We run our own assembly and packing lines and pay for every repair, so I'd like our own pneumatic gripper: two parallel jaws that move together and bring the part to the same centre within 0.05 mm. We'd use about 1,500 a year. Parts weigh up to 0.6 kg and are held by friction, some from outside and some from inside, so I need 125 N per jaw both ways at 6 bar. Each jaw travels 7 mm, up to three cycles a second. Air is filtered, 2 to 8 bar; the halls are 5 to 60 °C. Tooling gets knocked, so a jaw must stand a static 190 N along the finger, or 4.5 N m tipping it along its travel.

It has to drop into what we have. The base adapter has a 26 mm spigot 1.5 mm high, M6 screws at two opposite corners of a 40 x 22 rectangle, and a 4 mm dowel 20 and 10 mm off centre. Other brackets use two screws 36 mm apart through the body (M5, or M6 from behind, with 10 mm centring rings) or two M6 in one side, 22 apart. Tooling takes two M5 screws 12 mm apart with a 3 mm dowel midway. Air fittings are M5, position switches are 4 mm round magnetic ones, and our stores hold piston seals for a 25 mm bore, so stay with that. Keep it within 80 x 40 x 115 mm with the jaws open, fittings aside, and under 550 g.

Our fitters should be able to renew seals and worn parts at the bench with hand tools. Leave seats for a return spring either way; we may want that later. I'm aiming at 150 euros each, parts and assembly. How and where it's made is up to you.

The designer's answer:

**What 25 mm of bore has to give**

The friction grip comes first. 0.6 kg weighs 5.9 N; at a friction of 0.1, two jaws with 125 N each hold 25 N, four times the weight, which leaves 32 m/s² for lifting. Gripping from inside and outside means air power both ways, hence a double-acting piston. With a 9 mm rod on the closing side, 6 bar gives 427 mm² x 0.6 = 256 N closing and 491 x 0.6 = 295 N opening. Closing decides: each jaw gets half, 128 N, so the drive must gain a little force and waste very little.

I compare two ways of turning one upright piston into two opposed jaws. A wedge that moves a jaw 7 mm for 8.4 mm of piston has flanks 39.8 degrees off the axis. With friction of 0.1 it leaves 128 / tan(39.8 + 5.7) = about 126 N, and 121 N once the seals take their share. A pair of bell cranks turns on small pins, where friction has a short lever, so I take those. Both noses sit in one window in the rod, which ties the jaws together and centres the part.

Each crank's fork stands 13.5 mm above its pivot, and its pin runs from 3 mm outside to 4 mm inside. The nose arm is 16.8 mm, which takes 8.4 mm of piston stroke. The force ratio is 1.24 x cos³ of the swing angle, and at the closed end, 16.5 degrees over, it falls to 1.09: 140 N before friction. An arm of 16.2 mm would give 135 N, of which friction and seals leave 124 N, a newton short. Equal arms would leave 128 x 0.88 = 113 N there and fail outright.

**Keeping the jaws from binding**

Grip at the fingertip acts 36 mm from the drive pin, so 125 N tips the jaw with 4.5 N m. On a plain slide some 25 mm long, with the reactions about 16 mm apart, that presses 280 N on each end. Friction of 0.1 would eat about 55 N of the 125. A plain slide is cheaper, but it can't meet the force, so the jaws roll.

Each jaw runs on four rows of four 4 mm balls, two rows a side, 9.6 mm apart in height. The balls stand 4.1 mm apart, so under 4.5 N m the end ball carries 4,500 x 6.15 / (4 x (6.15² + 2.05²)) = 165 N upright, or 233 N along its 45 degree contact. In a raceway of 2.1 mm radius I estimate 2,400 MPa, where 55 HRC steel dents at about 3,900. The static 190 N is milder: spread over eight balls it is 34 N each, and at a closed jaw's gripping face, 6.9 mm off their middle, 101 N on the end ball.

Aluminium can't carry that, so the raceways lie in two separate rails of hardened 420 stainless, 2.9 mm thick. They slide into 15 mm seats in the head and can be replaced. An M5 cross screw passes through both and draws the head's walls together to preload the balls. At 1 N m I estimate 40 N a ball, which presses each rail on its seat with 16 x 40 x 0.71 = 450 N. The balls have no cage, which saves a part. The rail raceways end blind toward the middle, and a 1 mm stainless plate on each jaw's outer end shuts the other side.

**One block for cylinder, levers and guide**

The body comes to about 90 cm³: 240 g in aluminium, 700 g in steel. The mass limit settles that. At 1,500 a year a casting die is hard to repay when every bore, thread and seat still needs cutting, so I saw extruded 6061-T6 flat bar and mill it on six sides. Below it is 52 x 33.6 mm; the head widens to 66 mm to carry the rails. The rear of the head is set back 0.3 mm to keep it off the mounting face. The body is hard anodised, with the rail seats masked so they keep their size.

The rod runs directly in the anodised body with no bush, again for cost. The thinnest wall to the bore is 2 mm, behind the side switch pockets; at 8 bar it sees about 0.8 x 12.5 / 2 = 5 MPa.

Piston and rod are one turned piece of 420, hardened and ground. The window is 6 x 4 mm in a head reduced to 8 mm, so that its edges pass the rod seal without cutting it. The two remaining walls total 7.3 mm², and closing at 8 bar pulls 342 N through them: 47 MPa. The shoulder stops on the roof of the bore, the foot on an acetal cap held by a circlip.

The levers are laser blanks in 16MnCr5, milled, case-hardened and ground, 4.9 mm thick in a 5 mm slot. Just behind the nose the section is about 2.4 x 3.2 mm. Opening at 8 bar puts 196 N on the nose, giving 196 x 2.6 / 3.07 = 166 MPa. Reversed each cycle, with 1.5 for the notch, that is 250 MPa, where this steel endures about 400. Each turns on a bought, hardened 4 x 20 pin.

The jaws are milled from 420, hardened and ground. At the lower tooling thread, 18 mm from the tip, 244 N at the tip gives 244 x 18 / 117 = 38 MPa.

**Air and switches**

Both M5 ports are in the right face, so the hoses leave on one side; 2 mm drillings lead to the bore. Nothing electrical is inside. Four grooves take the 4 mm switches, two in front and one in each side. They sense a 24 mm ferrite-rubber ring on the piston. The steel piston shunts part of its field, so the ring reaches close to the bore and the lip under it is narrow.

**Putting it together and taking it apart**

The rod seal goes in first, then the piston from below, turned by a slot in its tip until the window faces the levers. The cap and circlip follow. Each lever slides in from the side, nose first; its pin enters from behind, stops on a shoulder and is held by a set screw. Then come the rails, picked to fit their seats with at most 0.04 mm of play, the loose cross screw and the cover plate. Each jaw is lowered onto its fork, its balls are fed in from the end and its end cap screwed on. Then the cross screw is tightened, and the label goes on last.

For repair, small holes in front let the pivot pins be knocked out. Changing the piston or rod seal does mean taking off both jaws and 32 balls, because the levers hold the piston. That is the price of the shared window.

**Check against the brief**

- Grip, 125 N at 6 bar: opening met by calculation, closing not yet shown. Opening gives an estimated 146 N at worst, less about 5 N of seal drag. Closing is tighter: after friction a 16.2 mm arm gives 129 N at the closed end, so the 16.8 mm arm gives 129 x 16.8 / 16.2 = 134 N, and 129 N after the seals. That depends on greased levers and on a guide that takes no more than the last 4 N, so it needs a test; if it falls short, nose arm and piston stroke must grow.
- Travel, 7 mm a jaw: met.
- Centring within 0.05 mm: to be tested. Play lets an empty jaw float 0.02 mm each way, and an outside moment can tilt the rails by another 0.02 at the fingertip, or 0.04 at their loosest fit. That could add up to 0.06 mm, so the rails are picked to fit their seats with at most 0.04 mm of play, which leaves 0.02 + 0.02 = 0.04 mm. The rod's 0.045 mm of play can tip the window too, which adds less than 0.01 mm.
- 190 N and 4.5 N m: met by calculation. Full opening force at 8 bar on the fingertip reaches 244 x 0.036 = 8.8 N m. I estimate 3,000 MPa there, still short of denting, but guide life, there and at the everyday 4.5 N m, is untested and has to be worked out.
- Three cycles a second: to be tested. At 320 mm/s a stroke takes 26 ms of the 167 available. There is no cushion, so heavy tooling needs throttled air.
- 2 to 8 bar, 5 to 60 °C: strength met in the metal parts; seal friction at 2 bar to be tested. The acetal cap's creep and fatigue at 60 °C must be worked out, and so must the ball preload: from 20 to 60 °C the head outgrows the steel guide by 0.01 mm, half of what the screw draws in.
- Size: met, 70.2 x 34.1 x 102.7 mm of 80 x 40 x 115, over the screw heads with the jaws open.
- Mass: met, 445 to 470 g of 550 by estimate.
- Adapter, brackets, tooling, fittings and 25 mm bore: met, with a 26 mm recess 2 mm deep to the circlip, M6 on 40 x 22, dowel hole at 20 and 10, screw pairs at 36 and 22, tooling at 12 and M5 ports.
- Switches: to be tested. At 60 °C I estimate 3.0 mT in the side grooves, where such switches need about 2.8.
- Hand-tool repair: met for seals, with the full strip described above. Only partly met for worn parts: the window is ground to suit its levers, so piston and levers are renewed as a matched set, and new balls must be picked from classes 0.002 mm apart. Spares therefore come as kits, with piston and levers already matched, rails in graded heights and balls of every class to try. The rod guide and bore are cut in the body, so wear there means a new one; a bush, or the buyer's word on that, is still open.
- Return springs: both seats are there; the springs are not designed. The opening spring must fold into 2 mm, the depth of its well in the cap, when the jaws are closed.
- 150 euros: not costed, which must be done before release. Bar stock, laser blanks, the bushless rod, uncaged balls and bought pins serve it; the check valves and the picking of rails weigh against it.

Two limits remain: by itself the gripper loses its grip when the air is vented, and the guide has no wipers; whether the lines are dusty must be asked. A dropped part can hurt someone, so two pilot-operated check valves (not in the model yet) come in the box, one for each air port, to hold the grip. Each has a hand vent, which the fitters open before any repair. Holding time and loss of speed must be tested. The gripper can't be released without the valves and the picked rails.

design.py (build123d, millimetres) builds the pieces and their assembly, and ends with product, the parts list, where each made piece names the folder of its shop programs. Its other words: bodies: what moves as one, the first standing still; joins: how the copies of a body hold; joints: a tree, each at 0 in the pose drawn; flexible: thin and springy; stops: copies that meet at the end of a range; loops: pins that close a linkage; couples: gears, screws, belts and cables; order: each copy with the way it comes from, and how far; show: about six seconds of the product at work; along: threaded on before the wire is fixed; planet: wheels on a carrier; carries: the load of its use; yearly: how many are made in a year; spec: the ratings, loads, sizes and flows of such a product; drives: what moves each axis; tools: tool points with their payload.

FILE: design.py
"""Self-centring pneumatic parallel gripper: 25 mm bore, double acting, long fingers on a double ball guide."""
import math

from build123d import *


STROKE = 7                                  # of each jaw
PISTON_STROKE = 8.4
EDGE = 0.3                                  # edge break and lead-in
THREAD_EDGE = 0.2                           # countersink beyond a thread's major diameter
DRILL_POINT = 140
PITCH = {2.5: 0.45, 5: 0.8, 6: 1}
TAP_DRILL = {2.5: 2.05, 5: 4.2, 6: 5}

# Body
BODY_W, BODY_T, BODY_H = 52, 33.6, 77
HEAD_W, HEAD_Z, HEAD_R, HEAD_ROOT_R = 66, 56, 4, 0.5
REAR_RELIEF = 0.3                           # keeps the head clear of the mounting face
GUIDE_Z = 67                                # middle of the rails and cross screw
CHANNEL_W, CHANNEL_Z = 12.6, 58.5
SEAT_W, SEAT_H = 19, 15                     # over both rails; masked against anodising, so these are the finished sizes
SLOT_W, SLOT_Z = 5, 47                      # for the levers
LIP_NOTCH_W = 5.2
LIP_NOTCH_L = CHANNEL_W + LIP_NOTCH_W
CROSS_M, CROSS_L, CROSS_CLEAR, CROSS_SINK_D, CROSS_SINK = 5, 30, 5.3, 10, 3.2
PIVOT_X, PIVOT_Z, KNOCK_OUT_D = 17.85, 53, 3.5
PIN_D, PIN_END, PIVOT_PIN_L = 4, 0.4, 20    # m6 in H7: a tap fit
JAW_PIN_D, JAW_PIN_L = 3.5, 11.8            # DIN 5402-3 needle roller
SET_M, SET_L, SET_THREAD, SET_DRILLED = 5, 6, 8, 9.5
PIVOT_REAMED = BODY_T / 2 - REAR_RELIEF + PIVOT_PIN_L / 2 - PIN_END + (PIN_D - KNOCK_OUT_D) / 2  # the pin's chamfer seats there

# Mounting faces
MOUNT_M = 6
THROUGH_PITCH, THROUGH_Z, THROUGH_D = 36, 30, 5.1  # passes an M5 screw; tapped M6 from behind
THROUGH_SINK_D, THROUGH_SINK = 9, 5         # for ISO 4762 M5 heads
THROUGH_THREAD = 16                         # runs out into the side pocket
RING_SEAT_D, RING_SEAT = 10, 3              # H8, for 10 h8 centring rings
BASE_HOLES, BASE_THREAD, BASE_DRILLED = [(20, 11), (-20, -11)], 12, 15  # M6 on the adapter's 40 x 22
BASE_DOWEL, BASE_DOWEL_D, BASE_DOWEL_DEPTH = (-20, 10), 4, 4  # H9
REAM_STOCK, REAM_RUN_OUT = 0.2, 0.8         # drill under and past a blind reamed hole
SIDE_PITCH, SIDE_Z, SIDE_THREAD, SIDE_DRILLED = 22, 42, 8, 10  # M6 in the left face

# C-slots for 4 mm round magnetic switches
SWITCH_D, SWITCH_NECK, SWITCH_EDGE = 4.4, 3.1, 0.2  # drilled from the base, 0.2 over the form-milled slot
FRONT_PITCH, FRONT_DEPTH = 19, 4.4
SIDE_DEPTH, SIDE_MOUTH_W, SIDE_MOUTH_DEPTH = 9, 5, 4.6
POCKET_D, FRONT_POCKET_Z, FRONT_POCKET_DEPTH, FRONT_POCKET_R = 8, 47, 4.8, 0.5
SIDE_POCKET_DEPTH = 11.5
FRONT_SWITCH_Y = -BODY_T / 2 + FRONT_DEPTH - SWITCH_D / 2
SIDE_SWITCH_X = BODY_W / 2 - SIDE_DEPTH + SWITCH_D / 2

# Air ports, M5 for push-in fittings: A opens, B closes
PORT_A, PORT_B, PORT_M = (-9, 10.5), (9, 24.5), 5
PORT_THREAD, PORT_DRILLED, PASSAGE_D, PASSAGE_L = 5, 6.3, 2, 19.5

# Cylinder
BORE_D, ROD_BORE_D, RECESS_D = 25, 9, 26    # the recess is H9 and centres the gripper
CLIP_Z, CLIP_T, CLIP_GROOVE_D, CLIP_GROOVE_W = 2, 1.2, 27.2, 1.3  # DIN 472 26 x 1.2
CLIP_BACK, CLIP_OFFSET, CLIP_LUG, CLIP_EYE_D, CLIP_HOLE_D, CLIP_GAP = 2.8, 0.6, 3.8, 3.6, 2, 32
REAR_CAP_H, REAR_CAP_FLANGE, REAR_CAP_PLAY = 4.7, 1, 0.1
REAR_CAP_WELL_D, REAR_CAP_WELL = 10.5, 2    # seat of the optional opening spring
CAP_RING, CAP_GROOVE_D, CAP_GROOVE_Z, CAP_GROOVE_W = (22, 1.5), 22.6, 1.9, 2
ROD_RING, ROD_GROOVE_D, ROD_GROOVE_Z, ROD_GROOVE_W = (9, 2), 12.3, 39.2, 2.6
ROD_BORE_EDGE = 0.5                         # lead-in for the rod
LEAD_ANGLE = 30                             # of every edge that a seal passes
REAR_CAP_Z = CLIP_Z + CLIP_T
RECESS_H = REAR_CAP_Z + REAR_CAP_FLANGE
BORE_LEAD = (RECESS_D - BORE_D) / 2 / math.tan(math.radians(LEAD_ANGLE))

# Lever, about its pivot: the fork points up, the nose to -x
FORK_ARM, FORK_OUT = 13.5, 3                # the open jaw's pin lies so far above and outside the pivot
OPEN_ANGLE = math.degrees(math.atan(FORK_OUT / FORK_ARM))
CLOSED_ANGLE = math.degrees(math.atan((FORK_OUT - STROKE) / FORK_ARM))
NOSE_ARM = PISTON_STROKE / (math.sin(math.radians(OPEN_ANGLE)) - math.sin(math.radians(CLOSED_ANGLE)))
NOSE_X = PIVOT_X - NOSE_ARM * math.cos(math.radians(OPEN_ANGLE))  # jaws open
NOSE_Z = PIVOT_Z + NOSE_ARM * math.sin(math.radians(OPEN_ANGLE))
LINK_PLAY = 0.01                            # in window and fork, both ground; with the pivot's, a free jaw floats 0.02 each way
LEVER_T, HUB_R, ARM_TAPER = SLOT_W - 0.1, 5, 15.8
LEVER_BORE = PIN_D + 0.015                  # about 0.01 over the m6 pin
NOSE_D, NOSE_TIP, NECK_R = 4 - LINK_PLAY, 0.8, 1.5  # milled round, for want of wire EDM; the window is ground to suit
NOSE_T, NOSE_L, NOSE_STEP_R = 3.2, 4, 0.5   # thinned to clear the round corners of the rod's window
CROOK_RUN, BACK_RUN = 5, 3                  # straight edges from the hub
BACK_LEAN = 10                              # the hollow back clears the closed jaw's pocket
FORK_W, FORK_FOOT, FORK_TOP, FORK_R = 10, 9, 16, 2.5
FORK_GAP, FORK_LEAD = JAW_PIN_D + LINK_PLAY, 0.5
FORK_ROOT, FORK_RELIEF_D = FORK_ARM - 1.3, 3.7  # the ground flanks run out into it, below the pin's lowest place

# Piston, from its foot up
FOOT_D, FOOT_H = 14.5, 0.8                  # a narrow lip, since the piston's steel shunts the magnet
MAGNET_SEAT_D, MAGNET_SEAT_H = 12, 2.5
MAGNET_D, MAGNET_H, MAGNET_SPLIT = 24, 2.4, 0.3  # magnetised axially, and close to the bore, for the switches in all four grooves
FLANGE_D, FLANGE_H = 24.8, 1.2
SEAL_GROOVE_D, SEAL_GROOVE_W = 18, 2.5
SEAL_W, SEAL_WAIST, SEAL_HEEL, SEAL_SQUEEZE = 2.2, 1.2, 1, 0.45
SPRING_SEAT_D, SPRING_SEAT_H = 19, 2.5      # for the optional closing spring
SHOULDER_D, SHOULDER_TOP, STEP_R = 16, 21, 0.6
ROD_RELIEF_D, ROD_RELIEF_W = 8.5, 1.1       # for the grinding wheel
ROD_D, ROD_TOP = ROD_BORE_D - 0.07, 36.4    # 0.045 of play once the guide is anodised
ROD_HEAD_D, PISTON_H, ROD_LEAD = 8, 46, 1.2  # the head passes the seated rod seal's 8.2 bore, so the window's edges don't cut it
WINDOW_W, WINDOW_H, WINDOW_R = 6, NOSE_D + LINK_PLAY, 1.3  # takes both noses, which keep the piston from turning
WINDOW_LEAD = 0.6
TIP_SLOT_W, TIP_SLOT_DEPTH = 1.5, 1         # to turn the window toward the levers
ROD_HEAD_Z = ROD_TOP + (ROD_D - ROD_HEAD_D) / 2 / math.tan(math.radians(LEAD_ANGLE))
ROD_TIP_D = ROD_HEAD_D - 2 * ROD_LEAD * math.tan(math.radians(LEAD_ANGLE))
SEAL_GROOVE_Z = FOOT_H + MAGNET_SEAT_H + FLANGE_H
FLANGE_TOP = SEAL_GROOVE_Z + SEAL_GROOVE_W + FLANGE_H
PISTON_Z = REAR_CAP_Z + REAR_CAP_H + PISTON_STROKE  # jaws open
ROOF_Z = PISTON_Z + SHOULDER_TOP
WINDOW_Z = NOSE_Z - PISTON_Z

# Ball guide: four rows in round raceways that hug the balls. Each ball bears at 45 degrees, on the jaw's flank that is
# further from the middle and the rail's that is nearer. 2,400 MPa under the rated 4.5 N m; 55 HRC dents at about 3,900.
BALL_D, ROW_PITCH, ROW_BALLS = 4, 9.6, 4
BALL_PITCH, BALL_END_PLAY = 4.1, 0.3        # closed, a row has 0.8 to spare between blind end and end cap
JAW_W, GUIDE_GAP = 12, 0.6                  # gap between jaw and rail
RACE_R, RACE_MOUTH = 2.1, 4.4               # the shoulders flare at 45 degrees
RACE_LEAD_R, RACE_LEAD_OUT = 2.5, 0.5       # a ball-milled funnel where the balls are fed in
BALL_Y = (JAW_W + GUIDE_GAP) / 2
RACE_SHIFT = (RACE_R - BALL_D / 2) / math.sqrt(2)  # of a raceway's axis from the balls' centres, across and in height
RACE_STAND_OFF = GUIDE_GAP / 2 + RACE_SHIFT  # of that axis from the face
JAW_RACE_Z, RAIL_RACE_Z = ROW_PITCH / 2 - RACE_SHIFT, ROW_PITCH / 2 + RACE_SHIFT
RAIL_Y = JAW_W / 2 + GUIDE_GAP
RAIL_L, RAIL_T, RAIL_EDGE = HEAD_W - 0.2, SEAT_W / 2 - RAIL_Y, 0.4
RAIL_PLAY = 0.04                            # slip fit between the seat's ledge and lip: 0.01 to 0.07 over a lot, so rails are picked for 0.04 at most
RAIL_H = SEAT_H - RAIL_PLAY
RACE_END_X = 10.2                           # the raceways end blind within the open jaws, so no ball can drop out

# Jaw, about the middle of the guide over its drive pin: +x is outward
OPEN_GAP, FINGER_T, FINGER_L, FINGER_ROOT_R = 33.3, 10, 25, 1
FINGER_M, FINGER_DOWEL_D, FINGER_PITCH = 5, 3, 6  # tooling face: 2 x M5 and a 3 H9 dowel hole
JAW_TOP, JAW_BOTTOM, JAW_BEVEL = 10.7, -7.8, 1
CLOSED_GAP, HEEL_R = 0.6, 3                 # between the closed jaws' bases; relief round the cross screw
FORK_POCKET_L, FORK_POCKET_W, FORK_POCKET_DEPTH, FORK_POCKET_R = 17.2, 5.4, 11, 0.5
JAW_PIN_HOLE = JAW_PIN_D - 0.015            # ground press fit; the rails also keep the pin in
SHEET_T = 1                                 # end caps and cover plate
SLIT_W, SLIT_DEPTH, SLIT_UNDER = 1.4, 8.8, 0.25  # for the cover plate
SLIT_SET_BACK = 1.6                         # under the slit, so that the jaw is lowered past the cover plate
JAW_X, JAW_PIN_Z = PIVOT_X + FORK_OUT, PIVOT_Z + FORK_ARM - GUIDE_Z  # jaws open
JAW_OUT = HEAD_W / 2 - SHEET_T - JAW_X
JAW_MID = STROKE - JAW_X                    # the gripper's centre line when closed
JAW_IN = JAW_MID + CLOSED_GAP / 2
FINGER_IN = OPEN_GAP / 2 - JAW_X
FINGER_OUT, FINGER_TOP = FINGER_IN + FINGER_T, JAW_TOP + FINGER_L
FINGER_DOWEL_Z = FINGER_TOP - 2 * FINGER_PITCH
SLIT_Z = (RAIL_H + SLIT_W) / 2 - SLIT_UNDER
OUTER_BALL_X = JAW_X + JAW_OUT - STROKE / 2 - BALL_D / 2 - BALL_END_PLAY
BALLS = [(way * (OUTER_BALL_X - k * BALL_PITCH), y, GUIDE_Z + z) for way in (1, -1) for k in range(ROW_BALLS)
         for y in (-BALL_Y, BALL_Y) for z in (-ROW_PITCH / 2, ROW_PITCH / 2)]

# End cap, cover plate, label
CAP_SCREW_M, CAP_SCREW_L, CAP_SCREW_Z, CAP_HOLE_D = 2.5, 4, (6.3, -2.7), 2.7
CAP_THREAD, CAP_DRILLED = 4.2, 5.5
LOBE_H, LOBE_R, SHEET_R = 2.4, 1.2, 0.3     # the lobes clear the rails' raceways by 0.3
COVER_L, TAB_PLAY = 17, 0.5                 # its ends stay in the open jaws' slits
LABEL_W, LABEL_H, LABEL_R, LABEL_T, LABEL_Z = 13, 20.5, 1.5, 0.1, 12.2

# Standard screws
PAN_HEADS = {2.5: (5, 2.1, 4), 5: (9.5, 3.7, 8)}  # ISO 7045: diameter, height, crown radius
CROSS_RECESS = {2.5: (2.9, 1.5, 0.6), 5: (5.4, 2.8, 1.1)}  # span, depth, width of a wing
SET_KEY, SET_SOCKET = 2.5, 2.4              # ISO 4026
POINT_CHAMFER = 0.75                        # in pitches

UP = (Align.CENTER, Align.CENTER, Align.MIN)
DOWN = (Align.CENTER, Align.CENTER, Align.MAX)


def drilled_hole(d, depth):
    """A blind hole with the drill's point, at the current locations."""
    Cylinder(d / 2, depth, align=DOWN, mode=Mode.SUBTRACT)
    with Locations((0, 0, -depth)):
        Cone(0, d / 2, d / 2 / math.tan(math.radians(DRILL_POINT / 2)), align=DOWN, mode=Mode.SUBTRACT)


def chamfered_hole(d, depth, edge=EDGE):
    """A flat-ended hole with a lead-in, at the current locations."""
    Cylinder(d / 2, depth, align=DOWN, mode=Mode.SUBTRACT)
    Cone(d / 2, d / 2 + edge, edge, align=DOWN, mode=Mode.SUBTRACT)


def tapped_hole(m, thread, drilled):
    chamfered_hole(m, thread, THREAD_EDGE)
    drilled_hole(TAP_DRILL[m], drilled)


def corners(sketch, *points):
    """The sketch's vertices that lie nearest to the points."""
    return [sketch.vertices().sort_by_distance((*p, 0))[0] for p in points]


def ball_track():
    """A raceway's section about its axis, with flared shoulders; the face may lie to either side in x."""
    flare, reach = RACE_MOUTH / 2 + RACE_STAND_OFF, RACE_R / 2
    with BuildSketch() as track:
        Circle(RACE_R)
        Polygon((0, -flare), (reach, reach - flare), (reach, flare - reach), (0, flare), (-reach, flare - reach), (-reach, reach - flare), align=None)
    return track.sketch


def make_body():
    base = Plane((0, 0, 0), x_dir=(1, 0, 0), z_dir=(0, 0, -1))
    front = Plane.XZ.offset(BODY_T / 2)
    rear = Plane((0, BODY_T / 2, 0), x_dir=(-1, 0, 0), z_dir=(0, 1, 0))
    right = Plane.YZ.offset(BODY_W / 2)
    left = Plane((-BODY_W / 2, 0, 0), x_dir=(0, -1, 0), z_dir=(-1, 0, 0))
    with BuildPart() as body:
        # T-shaped block with a round-cornered head
        with BuildSketch(Plane.XZ) as tee:
            Rectangle(BODY_W, HEAD_Z, align=(Align.CENTER, Align.MIN))
            with Locations((0, HEAD_Z)):
                Rectangle(HEAD_W, BODY_H - HEAD_Z, align=(Align.CENTER, Align.MIN))
            fillet(corners(tee, (BODY_W / 2, HEAD_Z), (-BODY_W / 2, HEAD_Z)), HEAD_ROOT_R)
        extrude(amount=BODY_T / 2, both=True)
        rims = [e for f in body.faces().filter_by(Axis.Y) for e in f.edges() if e.center().Z < GUIDE_Z]
        chamfer(rims + body.edges().filter_by(Axis.Y).group_by(Axis.Z)[0], EDGE)
        with BuildSketch(Plane.XY.offset(SLOT_Z)):
            Rectangle(2 * HEAD_W, 2 * BODY_T)
            with Locations((0, -REAR_RELIEF / 2)):
                RectangleRounded(HEAD_W, BODY_T - REAR_RELIEF, HEAD_R, mode=Mode.SUBTRACT)
        extrude(amount=BODY_H, mode=Mode.SUBTRACT)

        # Jaw channel, rail seats with their lead-ins, and lever slot; notches for the cover plate's tabs
        with BuildSketch(Plane.YZ):
            with Locations((0, CHANNEL_Z)):
                Rectangle(CHANNEL_W, BODY_H - CHANNEL_Z, align=(Align.CENTER, Align.MIN))
            with Locations((0, GUIDE_Z)):
                Rectangle(SEAT_W, SEAT_H)
            with Locations((0, SLOT_Z)):
                Rectangle(SLOT_W, GUIDE_Z - SLOT_Z, align=(Align.CENTER, Align.MIN))
        extrude(amount=HEAD_W, both=True, mode=Mode.SUBTRACT)
        with BuildSketch(right.offset((HEAD_W - BODY_W) / 2), left.offset((HEAD_W - BODY_W) / 2)):
            with Locations((0, GUIDE_Z)):
                Rectangle(SEAT_W + 2 * EDGE, SEAT_H + 2 * EDGE)
        extrude(amount=-2 * EDGE, taper=45, mode=Mode.SUBTRACT)
        with BuildSketch(Plane.XY.offset(GUIDE_Z)):
            SlotOverall(LIP_NOTCH_L, LIP_NOTCH_W, rotation=90)
        extrude(amount=BODY_H - GUIDE_Z, mode=Mode.SUBTRACT)
        chamfer(body.edges().group_by(Axis.Z)[-1], EDGE)

        # Cylinder: centring recess, circlip groove, bore, rod guide and its seal groove
        with BuildSketch(Plane.XZ):
            Polygon((0, 0), (RECESS_D / 2 + EDGE, 0), (RECESS_D / 2, EDGE), (RECESS_D / 2, RECESS_H), (BORE_D / 2, RECESS_H + BORE_LEAD),
                    (BORE_D / 2, ROOF_Z), (ROD_BORE_D / 2 + ROD_BORE_EDGE, ROOF_Z), (ROD_BORE_D / 2, ROOF_Z + ROD_BORE_EDGE),
                    (ROD_BORE_D / 2, GUIDE_Z), (0, GUIDE_Z), align=None)
            for d, z, w in ((CLIP_GROOVE_D, CLIP_Z, CLIP_GROOVE_W), (ROD_GROOVE_D, ROD_GROOVE_Z, ROD_GROOVE_W)):
                with Locations((0, z)):
                    Rectangle(d / 2, w, align=Align.MIN)
        revolve(axis=Axis.Z, mode=Mode.SUBTRACT)

        # Air ports
        with Locations(right), Locations(PORT_A, PORT_B):
            tapped_hole(PORT_M, PORT_THREAD, PORT_DRILLED)
            drilled_hole(PASSAGE_D, PASSAGE_L)

        # Switch grooves and the pockets that they end in
        with BuildSketch(front):
            with Locations((0, FRONT_POCKET_Z)):
                SlotCenterToCenter(FRONT_PITCH, POCKET_D)
        extrude(amount=-FRONT_POCKET_DEPTH, mode=Mode.SUBTRACT)
        mouth, *_, floor = body.edges(Select.LAST).group_by(Axis.Y)
        fillet(floor, FRONT_POCKET_R)
        chamfer(mouth, EDGE)
        with BuildSketch():
            with Locations((0, FRONT_SWITCH_Y)), GridLocations(FRONT_PITCH, 0, 2, 1):
                Circle(SWITCH_D / 2)
                Rectangle(SWITCH_NECK, FRONT_DEPTH, align=(Align.CENTER, Align.MAX))
            with Locations((0, -BODY_T / 2)), GridLocations(FRONT_PITCH, 0, 2, 1), GridLocations(SWITCH_NECK, 0, 2, 1):
                RegularPolygon(SWITCH_EDGE, 4)
        extrude(amount=FRONT_POCKET_Z, mode=Mode.SUBTRACT)
        with Locations(right, left), Locations((0, THROUGH_Z)):
            chamfered_hole(POCKET_D, SIDE_POCKET_DEPTH)
        with BuildSketch():
            with PolarLocations(SIDE_SWITCH_X, 2):
                Circle(SWITCH_D / 2)
                Rectangle(SIDE_DEPTH, SWITCH_NECK, align=(Align.MIN, Align.CENTER))
            with PolarLocations(BODY_W / 2, 2):
                Rectangle(2 * SIDE_MOUTH_DEPTH, SIDE_MOUTH_W)
            with GridLocations(BODY_W, SIDE_MOUTH_W, 2, 2):
                RegularPolygon(SWITCH_EDGE, 4)
        extrude(amount=THROUGH_Z, mode=Mode.SUBTRACT)

        # Cross screw
        with Locations(front), Locations((0, GUIDE_Z)):
            chamfered_hole(CROSS_SINK_D, CROSS_SINK)
            Hole(CROSS_CLEAR / 2, BODY_T / 2)
        with Locations(rear.offset(-REAR_RELIEF)), Locations((0, GUIDE_Z)):
            chamfered_hole(CROSS_M, BODY_T / 2, THREAD_EDGE)

        # Lever pivots: reamed from behind to a shoulder, with a knock-out hole in front
        with Locations(front), Locations((PIVOT_X, PIVOT_Z), (-PIVOT_X, PIVOT_Z)):
            chamfered_hole(KNOCK_OUT_D, BODY_T / 2)
        with Locations(rear.offset(-REAR_RELIEF)), Locations((PIVOT_X, PIVOT_Z), (-PIVOT_X, PIVOT_Z)):
            Hole(PIN_D / 2, PIVOT_REAMED)
            tapped_hole(SET_M, SET_THREAD, SET_DRILLED)

        # Mounting holes: through the broad faces, in the left face and in the base
        with Locations(front), Locations((0, THROUGH_Z)), GridLocations(THROUGH_PITCH, 0, 2, 1):
            chamfered_hole(THROUGH_SINK_D, THROUGH_SINK)
            Hole(THROUGH_D / 2, BODY_T / 2)
        with Locations(rear), Locations((0, THROUGH_Z)), GridLocations(THROUGH_PITCH, 0, 2, 1):
            chamfered_hole(RING_SEAT_D, RING_SEAT)
            Hole(MOUNT_M / 2, THROUGH_THREAD)
        with Locations(left), Locations((0, SIDE_Z)), GridLocations(SIDE_PITCH, 0, 2, 1):
            tapped_hole(MOUNT_M, SIDE_THREAD, SIDE_DRILLED)
        with Locations(*[base.shift_origin((x, y, 0)) for x, y in BASE_HOLES]):
            tapped_hole(MOUNT_M, BASE_THREAD, BASE_DRILLED)
        with Locations(base.shift_origin((*BASE_DOWEL, 0))):
            chamfered_hole(BASE_DOWEL_D, BASE_DOWEL_DEPTH)
            drilled_hole(BASE_DOWEL_D - REAM_STOCK, BASE_DOWEL_DEPTH + REAM_RUN_OUT)
    return body.part


def make_jaw():
    track = ball_track()
    with BuildPart() as jaw:
        # Base and finger
        with BuildSketch(Plane.XZ) as side:
            Polygon((JAW_IN, JAW_BOTTOM), (JAW_OUT, JAW_BOTTOM), (JAW_OUT, JAW_TOP), (FINGER_OUT, JAW_TOP), (FINGER_OUT, FINGER_TOP),
                    (FINGER_IN, FINGER_TOP), (FINGER_IN, JAW_TOP), (JAW_IN, JAW_TOP), align=None)
            fillet(corners(side, (FINGER_IN, JAW_TOP), (FINGER_OUT, JAW_TOP)), FINGER_ROOT_R)
        extrude(amount=JAW_W / 2, both=True)
        chamfer([e for e in jaw.edges() if e.center().Z > SLIT_Z and JAW_IN + EDGE < e.center().X < JAW_OUT - EDGE], EDGE)

        # Inner end: bevel, slit and set-back for the cover plate, relief round the cross screw
        with BuildSketch(Plane.XZ):
            with Locations((JAW_IN, JAW_TOP)):
                RegularPolygon(JAW_BEVEL, 4)
            with Locations((JAW_IN, SLIT_Z)):
                Rectangle(2 * SLIT_DEPTH, SLIT_W)
                Rectangle(2 * SLIT_SET_BACK, SLIT_Z - JAW_BOTTOM, align=(Align.CENTER, Align.MAX))
            with Locations((JAW_MID, 0)):
                Circle(HEEL_R)
                Rectangle(2 * HEEL_R, -JAW_BOTTOM, align=(Align.CENTER, Align.MAX))
        extrude(amount=JAW_W, both=True, mode=Mode.SUBTRACT)

        # Four raceways, with funnels at the outer end
        races = (JAW_W + 2 * RACE_STAND_OFF, 2 * JAW_RACE_Z, 2, 2)
        with BuildSketch(Plane.YZ):
            with GridLocations(*races):
                add(track)
        extrude(amount=HEAD_W / 2, both=True, mode=Mode.SUBTRACT)
        with Locations(Plane.YZ.offset(JAW_OUT + RACE_LEAD_OUT)), GridLocations(*races):
            Sphere(RACE_LEAD_R, mode=Mode.SUBTRACT)

        # Pocket for the lever's fork, and the drive pin across it
        with BuildSketch(Plane.XY.offset(JAW_BOTTOM)):
            SlotOverall(FORK_POCKET_L, FORK_POCKET_W)
        extrude(amount=FORK_POCKET_DEPTH, mode=Mode.SUBTRACT)
        mouth, *_, floor = jaw.edges(Select.LAST).group_by(Axis.Z)
        fillet(floor, FORK_POCKET_R)
        chamfer(mouth, EDGE)
        with Locations((0, 0, JAW_PIN_Z)), Locations(Plane.XZ.offset(JAW_W / 2), Plane.ZX.offset(JAW_W / 2)):
            chamfered_hole(JAW_PIN_HOLE, JAW_W / 2, THREAD_EDGE)

        # Tooling holes through the finger
        for face in (Plane.YZ.offset(FINGER_OUT), Plane((FINGER_IN, 0, 0), x_dir=(0, -1, 0), z_dir=(-1, 0, 0))):
            with Locations(face), Locations((0, FINGER_DOWEL_Z)):
                chamfered_hole(FINGER_DOWEL_D, FINGER_T)
                with GridLocations(0, 2 * FINGER_PITCH, 1, 2):
                    chamfered_hole(FINGER_M, FINGER_T, THREAD_EDGE)

        # End cap screws
        with Locations(Plane.YZ.offset(JAW_OUT)), Locations(*[(0, z) for z in CAP_SCREW_Z]):
            tapped_hole(CAP_SCREW_M, CAP_THREAD, CAP_DRILLED)
    return jaw.part


def make_rail():
    """About the middle of its inner face; the back looks to +y."""
    track = ball_track()
    with BuildPart() as rail:
        with BuildSketch(Plane.YZ) as section:
            Rectangle(RAIL_T, RAIL_H, align=(Align.MIN, Align.CENTER))
            chamfer(section.vertices().group_by(Axis.X)[-1], RAIL_EDGE)
        extrude(amount=RAIL_L / 2, both=True)
        with BuildSketch(Plane.XZ):  # lead-ins
            with GridLocations(RAIL_L, RAIL_H, 2, 2):
                RegularPolygon(EDGE, 4)
        extrude(amount=-RAIL_T, mode=Mode.SUBTRACT)

        # Four raceways, each from a funnel at the rail's end to a blind, ball-shaped end
        for way in (1, -1):
            for z in (RAIL_RACE_Z, -RAIL_RACE_Z):
                end = Plane((way * RACE_END_X, -RACE_STAND_OFF, z), x_dir=(0, 1, 0), z_dir=(way, 0, 0))
                with BuildSketch(end):
                    add(track)
                extrude(amount=RAIL_L / 2, mode=Mode.SUBTRACT)
                with BuildSketch(end):
                    add(track)
                    split(bisect_by=Plane.XZ)
                revolve(axis=Axis(end.origin, end.x_dir), revolution_arc=180, mode=Mode.SUBTRACT)
                with Locations(end.offset(RAIL_L / 2 + RACE_LEAD_OUT - RACE_END_X)):
                    Sphere(RACE_LEAD_R, mode=Mode.SUBTRACT)

        with Locations(Plane.XZ, Plane.ZX.offset(RAIL_T)):
            chamfered_hole(CROSS_CLEAR, RAIL_T)
    return rail.part


def lever_outline(stock=0):
    """With stock: as milled, before the fork is ground."""
    down_arm = Vector(-1, 0).rotate(Axis.Z, ARM_TAPER)
    hub_top = Vector(0, HUB_R).rotate(Axis.Z, ARM_TAPER)
    crook, neck = hub_top + down_arm * CROOK_RUN, hub_top + down_arm * (NOSE_ARM - NOSE_TIP)
    hub_under, neck_under = (hub_top.X, -hub_top.Y), (neck.X, -neck.Y)
    hub_back, up_back = Vector(HUB_R, 0).rotate(Axis.Z, BACK_LEAN), Vector(0, 1).rotate(Axis.Z, BACK_LEAN)
    waist = hub_back + up_back * BACK_RUN
    with BuildSketch() as outline:
        with BuildLine():
            Polyline(crook, neck, neck_under, hub_under)
            ThreePointArc(hub_under, (0, -HUB_R), hub_back)
            Line(hub_back, waist)
            TangentArc(waist, (FORK_W / 2, FORK_FOOT), tangent=up_back)
            Polyline((FORK_W / 2, FORK_FOOT), (FORK_W / 2, FORK_TOP), (-FORK_W / 2, FORK_TOP), (-FORK_W / 2, FORK_FOOT))
            TangentArc(crook, (-FORK_W / 2, FORK_FOOT), tangent=-down_arm)
        make_face()
        fillet(outline.vertices().group_by(Axis.Y)[-1], FORK_R)

        # Crowned nose
        with Locations((-NOSE_ARM, 0)):
            Circle(NOSE_D / 2)
        with Locations((-NOSE_ARM - NOSE_TIP, 0)):
            Rectangle(NOSE_D, NOSE_D, align=(Align.MAX, Align.CENTER), mode=Mode.SUBTRACT)
        fillet(corners(outline, *[(NOSE_D / 2 - NOSE_ARM, way * NOSE_D / 4) for way in (1, -1)]), NECK_R)

        # Fork
        SlotCenterPoint((0, FORK_TOP), (0, FORK_ROOT), FORK_GAP - 2 * stock, mode=Mode.SUBTRACT)
        with Locations((0, FORK_ROOT)):
            Circle(FORK_RELIEF_D / 2, mode=Mode.SUBTRACT)
        chamfer(corners(outline, (FORK_GAP / 2, FORK_TOP), (-FORK_GAP / 2, FORK_TOP)), FORK_LEAD + stock)
    return outline.sketch


def make_lever():
    outline = Plane.XZ * lever_outline()
    with BuildPart() as lever:
        extrude(outline, amount=LEVER_T / 2, both=True)
        with Locations(Plane.XZ.offset(LEVER_T / 2), Plane.ZX.offset(LEVER_T / 2)):
            chamfered_hole(LEVER_BORE, LEVER_T)

        # Thinned nose
        with BuildSketch():
            with Locations((-NOSE_ARM, 0)), GridLocations(0, NOSE_T + LEVER_T, 1, 2):
                RectangleRounded(2 * NOSE_L, LEVER_T, NOSE_STEP_R)
        extrude(amount=HUB_R, both=True, mode=Mode.SUBTRACT)
    return lever.part


def make_piston():
    steps = [(FOOT_D, FOOT_H), (MAGNET_SEAT_D, FOOT_H + MAGNET_SEAT_H), (FLANGE_D, SEAL_GROOVE_Z),
             (SEAL_GROOVE_D, SEAL_GROOVE_Z + SEAL_GROOVE_W), (FLANGE_D, FLANGE_TOP),
             (SPRING_SEAT_D, FLANGE_TOP + SPRING_SEAT_H), (SHOULDER_D, SHOULDER_TOP),
             (ROD_RELIEF_D, SHOULDER_TOP + ROD_RELIEF_W), (ROD_D, ROD_TOP)]
    points = [(0, 0)]
    for d, top in steps:
        points += [(d / 2, points[-1][1]), (d / 2, top)]
    with BuildPart() as piston:
        with BuildSketch(Plane.XZ) as half:
            Polygon(*points, (ROD_HEAD_D / 2, ROD_HEAD_Z), (ROD_HEAD_D / 2, PISTON_H - ROD_LEAD), (ROD_TIP_D / 2, PISTON_H), (0, PISTON_H), align=None)
            chamfer(corners(half, (FOOT_D / 2, 0), (FLANGE_D / 2, FOOT_H + MAGNET_SEAT_H), (FLANGE_D / 2, FLANGE_TOP),
                            (SPRING_SEAT_D / 2, FLANGE_TOP + SPRING_SEAT_H), (SHOULDER_D / 2, SHOULDER_TOP)), EDGE)
            fillet(corners(half, (SPRING_SEAT_D / 2, FLANGE_TOP), (SHOULDER_D / 2, FLANGE_TOP + SPRING_SEAT_H)), STEP_R)
        revolve(axis=Axis.Z)

        # Window for the levers' noses with a lead-in at each side, and the screwdriver slot
        with BuildSketch(Plane.YZ):
            with Locations((0, WINDOW_Z)):
                RectangleRounded(WINDOW_W, WINDOW_H, WINDOW_R)
        extrude(amount=ROD_D, both=True, mode=Mode.SUBTRACT)
        with BuildSketch(Plane.XZ):
            with Locations((0, WINDOW_Z)), GridLocations(ROD_HEAD_D, WINDOW_H, 2, 2):
                RegularPolygon(WINDOW_LEAD, 4)
        extrude(amount=ROD_D, both=True, mode=Mode.SUBTRACT)
        with Locations((0, 0, PISTON_H)):
            Box(2 * ROD_D, TIP_SLOT_W, TIP_SLOT_DEPTH, align=DOWN, mode=Mode.SUBTRACT)
    return piston.part


def make_rear_cap():
    flange_r, plug_r = (RECESS_D - REAR_CAP_PLAY) / 2, (BORE_D - REAR_CAP_PLAY) / 2
    with BuildPart() as cap:
        with BuildSketch(Plane.XZ) as half:
            Rectangle(flange_r, REAR_CAP_FLANGE, align=Align.MIN)
            Rectangle(plug_r, REAR_CAP_H, align=Align.MIN)
            chamfer(corners(half, (plug_r, REAR_CAP_H)), EDGE)
            with Locations((CAP_GROOVE_D / 2, CAP_GROOVE_Z)):
                Rectangle(plug_r, CAP_GROOVE_W, align=Align.MIN, mode=Mode.SUBTRACT)
        revolve(axis=Axis.Z)
        with Locations((0, 0, REAR_CAP_H)):
            chamfered_hole(REAR_CAP_WELL_D, REAR_CAP_WELL)
    return cap.part


def make_end_cap():
    """Flat in XY, about the middle of the guide; four lobes reach into the rails' raceways."""
    with BuildPart() as cap:
        with BuildSketch() as plate:
            with Locations((0, (JAW_TOP + JAW_BOTTOM) / 2)):
                RectangleRounded(JAW_W, JAW_TOP - JAW_BOTTOM, SHEET_R)
            with GridLocations(JAW_W, 2 * RAIL_RACE_Z, 2, 2):
                RegularPolygon(LOBE_H, 4)
            across = plate.vertices().group_by(Axis.X)
            fillet(across[0] + across[-1], LOBE_R)
            with Locations(*[(0, z) for z in CAP_SCREW_Z]):
                Circle(CAP_HOLE_D / 2, mode=Mode.SUBTRACT)
        extrude(amount=SHEET_T)
    return cap.part


def make_cover_plate():
    with BuildPart() as cover:
        with BuildSketch():
            RectangleRounded(COVER_L, JAW_W, SHEET_R)
            SlotOverall(LIP_NOTCH_L - TAB_PLAY, LIP_NOTCH_W - TAB_PLAY, rotation=90)
        extrude(amount=SHEET_T)
    return cover.part


def make_label():
    with BuildPart() as label:
        with BuildSketch():
            RectangleRounded(LABEL_W, LABEL_H, LABEL_R)
        extrude(amount=LABEL_T)
    return label.part


def make_piston_seal():
    """Double-acting waisted seal, drawn at its free size."""
    crown = BORE_D / 2 + SEAL_SQUEEZE - SEAL_W / 2
    with BuildPart() as seal:
        with BuildSketch(Plane.XZ):
            with Locations((SEAL_GROOVE_D / 2, 0)):
                Rectangle(SEAL_HEEL, SEAL_W, align=(Align.MIN, Align.CENTER))
                Rectangle(crown - SEAL_GROOVE_D / 2, SEAL_WAIST, align=(Align.MIN, Align.CENTER))
            with Locations((crown, 0)):
                Circle(SEAL_W / 2)
        revolve(axis=Axis.Z)
    return seal.part


def make_o_ring(bore, cord):
    with BuildPart() as ring:
        Torus((bore + cord) / 2, cord / 2)
    return ring.part


def make_magnet_ring():
    with BuildPart() as magnet:
        with BuildSketch():
            Circle(MAGNET_D / 2)
            Circle(MAGNET_SEAT_D / 2, mode=Mode.SUBTRACT)
            Rectangle(MAGNET_SPLIT, MAGNET_D, align=(Align.CENTER, Align.MIN), mode=Mode.SUBTRACT)
        extrude(amount=MAGNET_H)
    return magnet.part


def make_circlip():
    eye = Vector(0, CLIP_LUG - (CLIP_GROOVE_D + CLIP_EYE_D) / 2).rotate(Axis.Z, CLIP_GAP)
    with BuildPart() as clip:
        with BuildSketch():
            Circle(CLIP_GROOVE_D / 2)
            with Locations((0, -CLIP_OFFSET)):
                Circle(CLIP_GROOVE_D / 2 - CLIP_BACK + CLIP_OFFSET, mode=Mode.SUBTRACT)
            Polygon((0, 0), (-2 * eye.X, 2 * eye.Y), (2 * eye.X, 2 * eye.Y), align=None, mode=Mode.SUBTRACT)
            with Locations((eye.X, eye.Y), (-eye.X, eye.Y)):
                Circle(CLIP_EYE_D / 2)
                Circle(CLIP_HOLE_D / 2, mode=Mode.SUBTRACT)
        extrude(amount=CLIP_T)
    return clip.part


def make_ball():
    with BuildPart() as ball:
        Sphere(BALL_D / 2)
    return ball.part


def make_pin(d, length):
    with BuildPart() as pin:
        Cylinder(d / 2, length, align=UP)
        chamfer(pin.edges().filter_by(GeomType.CIRCLE), PIN_END)
    return pin.part


def make_pan_screw(m, length):
    """ISO 7045, with its cross recess."""
    (d, h, crown), (span, depth, wing), point = PAN_HEADS[m], CROSS_RECESS[m], POINT_CHAMFER * PITCH[m]
    rim = (d / 2, h - crown + math.sqrt(crown ** 2 - (d / 2) ** 2))
    with BuildPart() as screw:
        with BuildSketch(Plane.XZ):
            with BuildLine():
                Polyline((0, h), (0, -length), (m / 2 - point, -length), (m / 2, point - length), (m / 2, 0), (d / 2, 0), rim)
                RadiusArc((0, h), rim, crown)
            make_face()
        revolve(axis=Axis.Z)
        for plane in (Plane.XZ, Plane.YZ):
            with BuildSketch(plane):
                Polygon((-span / 2, h), (-wing, h - depth), (wing, h - depth), (span / 2, h), align=None)
            extrude(amount=wing / 2, both=True, mode=Mode.SUBTRACT)
        with Locations((0, 0, h)):
            Cone(wing / 3, span / 4, depth, align=DOWN, mode=Mode.SUBTRACT)
    return screw.part


def make_set_screw():
    """ISO 4026, flat point."""
    with BuildPart() as screw:
        Cylinder(SET_M / 2, SET_L, align=DOWN)
        chamfer(screw.edges().sort_by(Axis.Z)[0], POINT_CHAMFER * PITCH[SET_M])
        with BuildSketch():
            RegularPolygon(SET_KEY / 2, 6, major_radius=False)
        extrude(amount=-SET_SOCKET, mode=Mode.SUBTRACT)
    return screw.part

if __name__ == "__main__":
    sides = [Rot(0, 0, 0), Rot(0, 0, 180)]  # right, left
    jaw, rail, lever, end_cap, ball = make_jaw(), make_rail(), make_lever(), make_end_cap(), make_ball()
    jaw_pin, pivot_pin, set_screw = make_pin(JAW_PIN_D, JAW_PIN_L), make_pin(PIN_D, PIVOT_PIN_L), make_set_screw()
    cap_screw = make_pan_screw(CAP_SCREW_M, CAP_SCREW_L)
    assembly = Compound(children=[
        Location((0, 0, 0)) * make_body(),  # Body-1
        Location((0, 0, PISTON_Z)) * make_piston(),  # Piston-1
        Location((0, 0, PISTON_Z + SEAL_GROOVE_Z + SEAL_GROOVE_W / 2)) * make_piston_seal(),  # Piston seal-1
        Location((0, 0, PISTON_Z + FOOT_H)) * make_magnet_ring(),  # Magnet ring-1
        Location((0, 0, ROD_GROOVE_Z + ROD_GROOVE_W / 2)) * make_o_ring(*ROD_RING),  # Rod seal-1
        Location((0, 0, REAR_CAP_Z)) * make_rear_cap(),  # Rear cap-1
        Location((0, 0, REAR_CAP_Z + CAP_GROOVE_Z + CAP_GROOVE_W / 2)) * make_o_ring(*CAP_RING),  # Cap O-ring-1
        Location((0, 0, CLIP_Z)) * make_circlip(),  # Circlip-1
        *[side * Location((PIVOT_X, 0, PIVOT_Z), (0, OPEN_ANGLE, 0)) * lever for side in sides],  # Lever
        *[Location((x, PIVOT_PIN_L / 2, PIVOT_Z), (90, 0, 0)) * pivot_pin for x in (PIVOT_X, -PIVOT_X)],  # Pivot pin
        *[Location((x, PIVOT_PIN_L / 2 + SET_L, PIVOT_Z), (-90, 0, 0)) * set_screw for x in (PIVOT_X, -PIVOT_X)],  # Set screw
        *[side * Location((0, RAIL_Y, GUIDE_Z)) * rail for side in sides],  # Rail
        Location((0, CROSS_SINK - BODY_T / 2, GUIDE_Z), (90, 0, 45)) * make_pan_screw(CROSS_M, CROSS_L),  # Cross screw-1
        *[side * Location((JAW_X, 0, GUIDE_Z)) * jaw for side in sides],  # Jaw
        *[side * Location((JAW_X, JAW_PIN_L / 2, GUIDE_Z + JAW_PIN_Z), (90, 0, 0)) * jaw_pin for side in sides],  # Jaw pin
        Location((0, 0, GUIDE_Z + RAIL_H / 2)) * make_cover_plate(),  # Cover plate-1
        *[Location((x, y, z), (math.copysign(45, y * (z - GUIDE_Z)), 0, 0)) * ball for x, y, z in BALLS],  # Ball
        *[side * Location((JAW_X + JAW_OUT, 0, GUIDE_Z), (90, 90, 0)) * end_cap for side in sides],  # End cap
        *[side * Location((HEAD_W / 2, 0, GUIDE_Z + z), (0, 90, 45)) * cap_screw for side in sides for z in CAP_SCREW_Z],  # End cap screw
        Location((0, -BODY_T / 2, LABEL_Z), (90, 0, 0)) * make_label(),  # Label-1
    ])


def copies(name, first, last):
    return [f"{name}-{k}" for k in range(first, last + 1)]


def fork_way(way):
    return [way * math.sin(math.radians(OPEN_ANGLE)), 0, math.cos(math.radians(OPEN_ANGLE))]


def spin_axis(x, y, z):
    """Of a ball: square to its travel and to the line through its two contacts."""
    return [0, math.copysign(math.sqrt(0.5), x * (z - GUIDE_Z)), math.copysign(math.sqrt(0.5), x * y)]


RATED_BAR, MOST_BAR = 6, 8
RING_AREA = math.pi / 4 * (BORE_D ** 2 - ROD_BORE_D ** 2)  # closes with 256 N at 6 bar; the full face opens with 295 N
JAW_BALLS = len(BALLS) // 2
HANDS = [("right", 1, 1), ("left", -1, 2)]  # name, way along x, number of its copies

product = {
    "name": "Pneumatic parallel gripper, 25 mm bore",
    "yearly": 1500,
    "pieces": {
        "Body": {"folder": "body", "material": "aluminium 6061-T6", "finish": "#48484a anodised aluminium"},
        "Jaw": {"folder": "jaw", "material": "stainless steel 420", "finish": "stainless steel"},
        "Rail": {"folder": "rail", "material": "stainless steel 420", "finish": "stainless steel"},
        "Lever": {"folder": "lever", "material": "case-hardening steel 16MnCr5", "finish": "blackened steel"},
        "Piston": {"folder": "piston", "material": "stainless steel 420", "finish": "stainless steel"},
        "Rear cap": {"folder": "rear_cap", "material": "acetal (POM)", "finish": "black plastic"},
        "End cap": {"folder": "end_cap", "material": "stainless steel 304", "finish": "stainless steel"},
        "Cover plate": {"folder": "cover_plate", "material": "stainless steel 304", "finish": "stainless steel"},
        "Label": {"folder": "label", "material": "PET", "finish": "white plastic"},
        "Ball": {"bought": f"BALL {BALL_D}"},  # grade 10, in classes 0.002 apart: each gripper takes the largest that pushes in freely
        "Pivot pin": {"bought": f"ISO2338 {PIN_D}x{PIVOT_PIN_L}"},  # hardened, ISO 8734, of the same sizes
        "Jaw pin": {"bought": f"needle roller DIN 5402-3 {JAW_PIN_D} x {JAW_PIN_L}", "material": "bearing steel 100Cr6", "finish": "steel", "grams": 0.9},
        # All seven screws go in with medium threadlocker.
        "Set screw": {"bought": f"ISO4026 M{SET_M}x{SET_L}"},
        "Cross screw": {"bought": f"ISO7045 M{CROSS_M}x{CROSS_L}", "finish": "stainless steel"},
        "End cap screw": {"bought": f"ISO7045 M{CAP_SCREW_M}x{CAP_SCREW_L}", "finish": "stainless steel"},
        "Rod seal": {"bought": "ORING {}x{}".format(*ROD_RING), "material": "rubber FKM"},
        "Cap O-ring": {"bought": "ORING {}x{}".format(*CAP_RING), "material": "rubber FKM"},
        "Piston seal": {"bought": "double-acting pneumatic piston seal 25 x 18 x 2.2, FKM", "material": "rubber FKM", "finish": "black rubber", "grams": 0.8},
        "Magnet ring": {"bought": f"split ring magnet {MAGNET_D} x {MAGNET_SEAT_D} x {MAGNET_H}, rubber-bonded ferrite, axial, 240 mT", "material": "rubber NBR", "finish": "#4a3a32 rubber", "grams": 3},  # ferrite powder in NBR
        "Circlip": {"bought": "internal circlip DIN 472 26 x 1.2", "material": "spring steel", "finish": "blackened steel", "grams": 1.6, "flexible": True},  # squeezed with pliers to go in
    },
    "bodies": {
        "body": ["Body-1"],
        "piston": ["Piston-1", "Piston seal-1", "Magnet ring-1"],
        **{f"{hand} lever": [f"Lever-{n}"] for hand, way, n in HANDS},
        **{f"{hand} jaw": [f"Jaw-{n}", f"Jaw pin-{n}", f"End cap-{n}", *copies("End cap screw", 2 * n - 1, 2 * n)] for hand, way, n in HANDS},
        **{f"ball {k}": [f"Ball-{k}"] for k in range(1, len(BALLS) + 1)},
    },
    # The rails are shut in between ledge and lip, with the cross screw through them; the preloaded balls press them onto the seats' backs.
    "joins": [["Jaw pin-1", "Jaw-1", "press"], ["Jaw pin-2", "Jaw-2", "press"], ["Label-1", "Body-1", "glue"]],
    "joints": [
        {"name": "piston", "type": "slide", "on": "body", "moves": "piston", "at": [0, 0, ROOF_Z], "axis": [0, 0, 1], "range": [-PISTON_STROKE, 0]},
        *[{"name": f"{hand} lever", "type": "hinge", "on": "body", "moves": f"{hand} lever", "at": [way * PIVOT_X, 0, PIVOT_Z],
           "axis": [0, way, 0], "range": [CLOSED_ANGLE - OPEN_ANGLE, 0]} for hand, way, n in HANDS],
        *[{"name": f"{hand} jaw", "type": "slide", "on": "body", "moves": f"{hand} jaw", "at": [way * JAW_X, 0, GUIDE_Z],
           "axis": [way, 0, 0], "range": [-STROKE, 0]} for hand, way, n in HANDS],
        *[{"name": f"ball {k}", "type": "turn-slide", "on": "body", "moves": f"ball {k}", "at": [x, y, z], "axis": [math.copysign(1, x), 0, 0],
           "about": spin_axis(x, y, z), "range": [-STROKE / 2, 0]} for k, (x, y, z) in enumerate(BALLS, 1)],
    ],
    "loops": [
        *[{"type": "slot", "between": ["piston", f"{hand} lever"], "at": [way * NOSE_X, 0, NOSE_Z],
           "axis": [0, 1, 0], "along": [1, 0, 0]} for hand, way, n in HANDS],
        *[{"type": "slot", "between": [f"{hand} lever", f"{hand} jaw"], "at": [way * JAW_X, 0, GUIDE_Z + JAW_PIN_Z],
           "axis": [0, 1, 0], "along": fork_way(way)} for hand, way, n in HANDS],
    ],
    # The uncaged balls roll between jaw and rail at half the jaw's speed; they have no carrier and drive nothing
    "couples": [{"follows": f"ball {k}.{motion}", "drive": f"{hand} jaw", "ratio": ratio, "friction": True, "planet": True, "between": [f"Ball-{k}", race]}
                for hand, way, n in HANDS for k, (x, y, z) in enumerate(BALLS, 1) if x * way > 0
                for motion, ratio, race in (("slide", 0.5, "Rail-1" if y > 0 else "Rail-2"), ("turn", math.degrees(1 / BALL_D), f"Jaw-{n}"))],
    "stops": [{"joint": "piston", "at": 0, "between": ["Piston-1", "Body-1"]},
              {"joint": "piston", "at": -PISTON_STROKE, "between": ["Piston-1", "Rear cap-1"]}],
    # Supply: air at 2 to 8 bar from an outside 5/2 valve, through the two check valves from the box, to port A (opens) and port B (closes). There are no wires or boards.
    "drives": [{"joint": "piston", "by": ["Body-1", "Piston-1"], "rated": round(RING_AREA * RATED_BAR / 10),
                "peak": round(RING_AREA * MOST_BAR / 10), "speed": 320}],
    "tools": [{"on": "Jaw-1", "at": [OPEN_GAP / 2, 0, GUIDE_Z + FINGER_DOWEL_Z], "payload_kg": 0.6}],
    # Bore, seals, window, forks, pivots and raceways get silicone-free lithium grease as they go together.
    "order": [
        {"put": ["Body-1"]},
        {"put": ["Rod seal-1"], "from": [0, 0, -1], "travel": 45},
        {"group": "piston", "steps": [{"put": ["Piston-1"]},
                                      {"put": ["Piston seal-1"], "from": [0, 0, 1], "travel": 45},
                                      {"put": ["Magnet ring-1"], "from": [0, 0, -1], "travel": 6}]},  # opened at its split
        {"put": ["@piston"], "from": [0, 0, -1], "travel": 65},  # up to its stop, and turned by its tip slot through the open channel
        {"group": "rear cap", "steps": [{"put": ["Rear cap-1"]}, {"put": ["Cap O-ring-1"], "from": [0, 0, 1], "travel": 5}]},
        {"put": ["@rear cap"], "from": [0, 0, -1], "travel": 10},
        {"put": ["Circlip-1"], "from": [0, 0, -1], "travel": 5},
        # Each lever is held by its fork, which stands free in the channel, until its pin is in.
        *[step for hand, way, n in HANDS for step in ({"put": [f"Lever-{n}"], "from": [way, 0, 0], "travel": 35},
                                                      {"put": [f"Pivot pin-{n}"], "from": [0, 1, 0], "travel": 30},
                                                      {"put": [f"Set screw-{n}"], "from": [0, 1, 0], "travel": 10})],
        *[{"put": [rail], "from": [1, 0, 0], "travel": 70} for rail in copies("Rail", 1, 2)],  # along the seats' backs, which are left dry
        # The cross screw is only run in at first: it keeps the rails in place while the balls are fed.
        {"put": ["Cross screw-1"], "from": [0, -1, 0], "travel": 36},
        {"put": ["Cover plate-1"], "from": [0, 0, 1], "travel": 5},
        # Each jaw is lowered into its fork by the finger and held there while its balls are fed from a tube, four at a time.
        *[step for hand, way, n in HANDS for step in (
            {"group": f"{hand} jaw", "steps": [{"put": [f"Jaw-{n}"]}, {"put": [f"Jaw pin-{n}"], "from": [0, -1, 0], "travel": 14}]},
            {"put": [f"@{hand} jaw"], "from": fork_way(way), "travel": 22},
            *[{"put": copies("Ball", last - 3, last), "from": [way, 0, 0], "travel": 22} for last in range(n * JAW_BALLS, (n - 1) * JAW_BALLS, -4)],
            {"put": [f"End cap-{n}"], "from": [way, 0, 0], "travel": 5},
            {"put": copies("End cap screw", 2 * n - 1, 2 * n), "from": [way, 0, 0], "travel": 6})],
        # Now set to 1 N m, the cross screw draws the head's walls in by 0.02 and preloads each ball with about 40 N; even 5 N m dents nothing.
        {"put": ["Label-1"], "from": [0, -1, 0], "travel": 5},
    ],
    "show": [{"move": {"piston": -PISTON_STROKE}, "seconds": 1.4}, {"move": {"piston": -PISTON_STROKE}, "seconds": 0.7},
             {"move": {"piston": 0}, "seconds": 1.4}, {"move": {"piston": 0}, "seconds": 0.5},
             *[{"move": {"piston": to}, "seconds": 0.5} for to in (-PISTON_STROKE, 0, -PISTON_STROKE, 0)]],
    "carries": [{"on": ["Jaw-1", "Jaw-2"], "newtons": 190}],
    "spec": {
        "grams": 447,
        "size": [HEAD_W + 2 * PAN_HEADS[CAP_SCREW_M][1], BODY_T, GUIDE_Z + FINGER_TOP],
        "mates": [["Body-1", "M5"], ["Body-1", "M6"], ["Jaw-1", "M5"], ["Jaw-2", "M5"]],
        # Each lever gets half the piston's force. With greased levers (friction 0.1), a jaw closes at 6 bar with 134 to 152 N
        # along its stroke and opens with 146 to 176 N; the seals' drag takes about 5 N off.
        "work": [{"drive": "piston", "by": "fluid", "out": f"{hand} jaw", "travel": STROKE, "newtons": 125, "rated": round(RING_AREA * RATED_BAR / 10 / 2)}
                 for hand, way, n in HANDS],
        "loads": [{"in": "Body-1", "bar": MOST_BAR},
                  *[{"on": f"Jaw-{n}", "newtons": 125, "way": [way, 0, 0], "at": [way * OPEN_GAP / 2, 0, GUIDE_Z + FINGER_DOWEL_Z]} for hand, way, n in HANDS]],
        "flows": [{"of": "air", "bar": MOST_BAR, "in": [BODY_W / 2 - 1, y, z], "out": [0, -SPRING_SEAT_D / 2 - 1, room], "bore": 1}
                  for (y, z), room in ((PORT_A, PORT_A[1]), (PORT_B, ROOF_Z - 2))],
    },
}
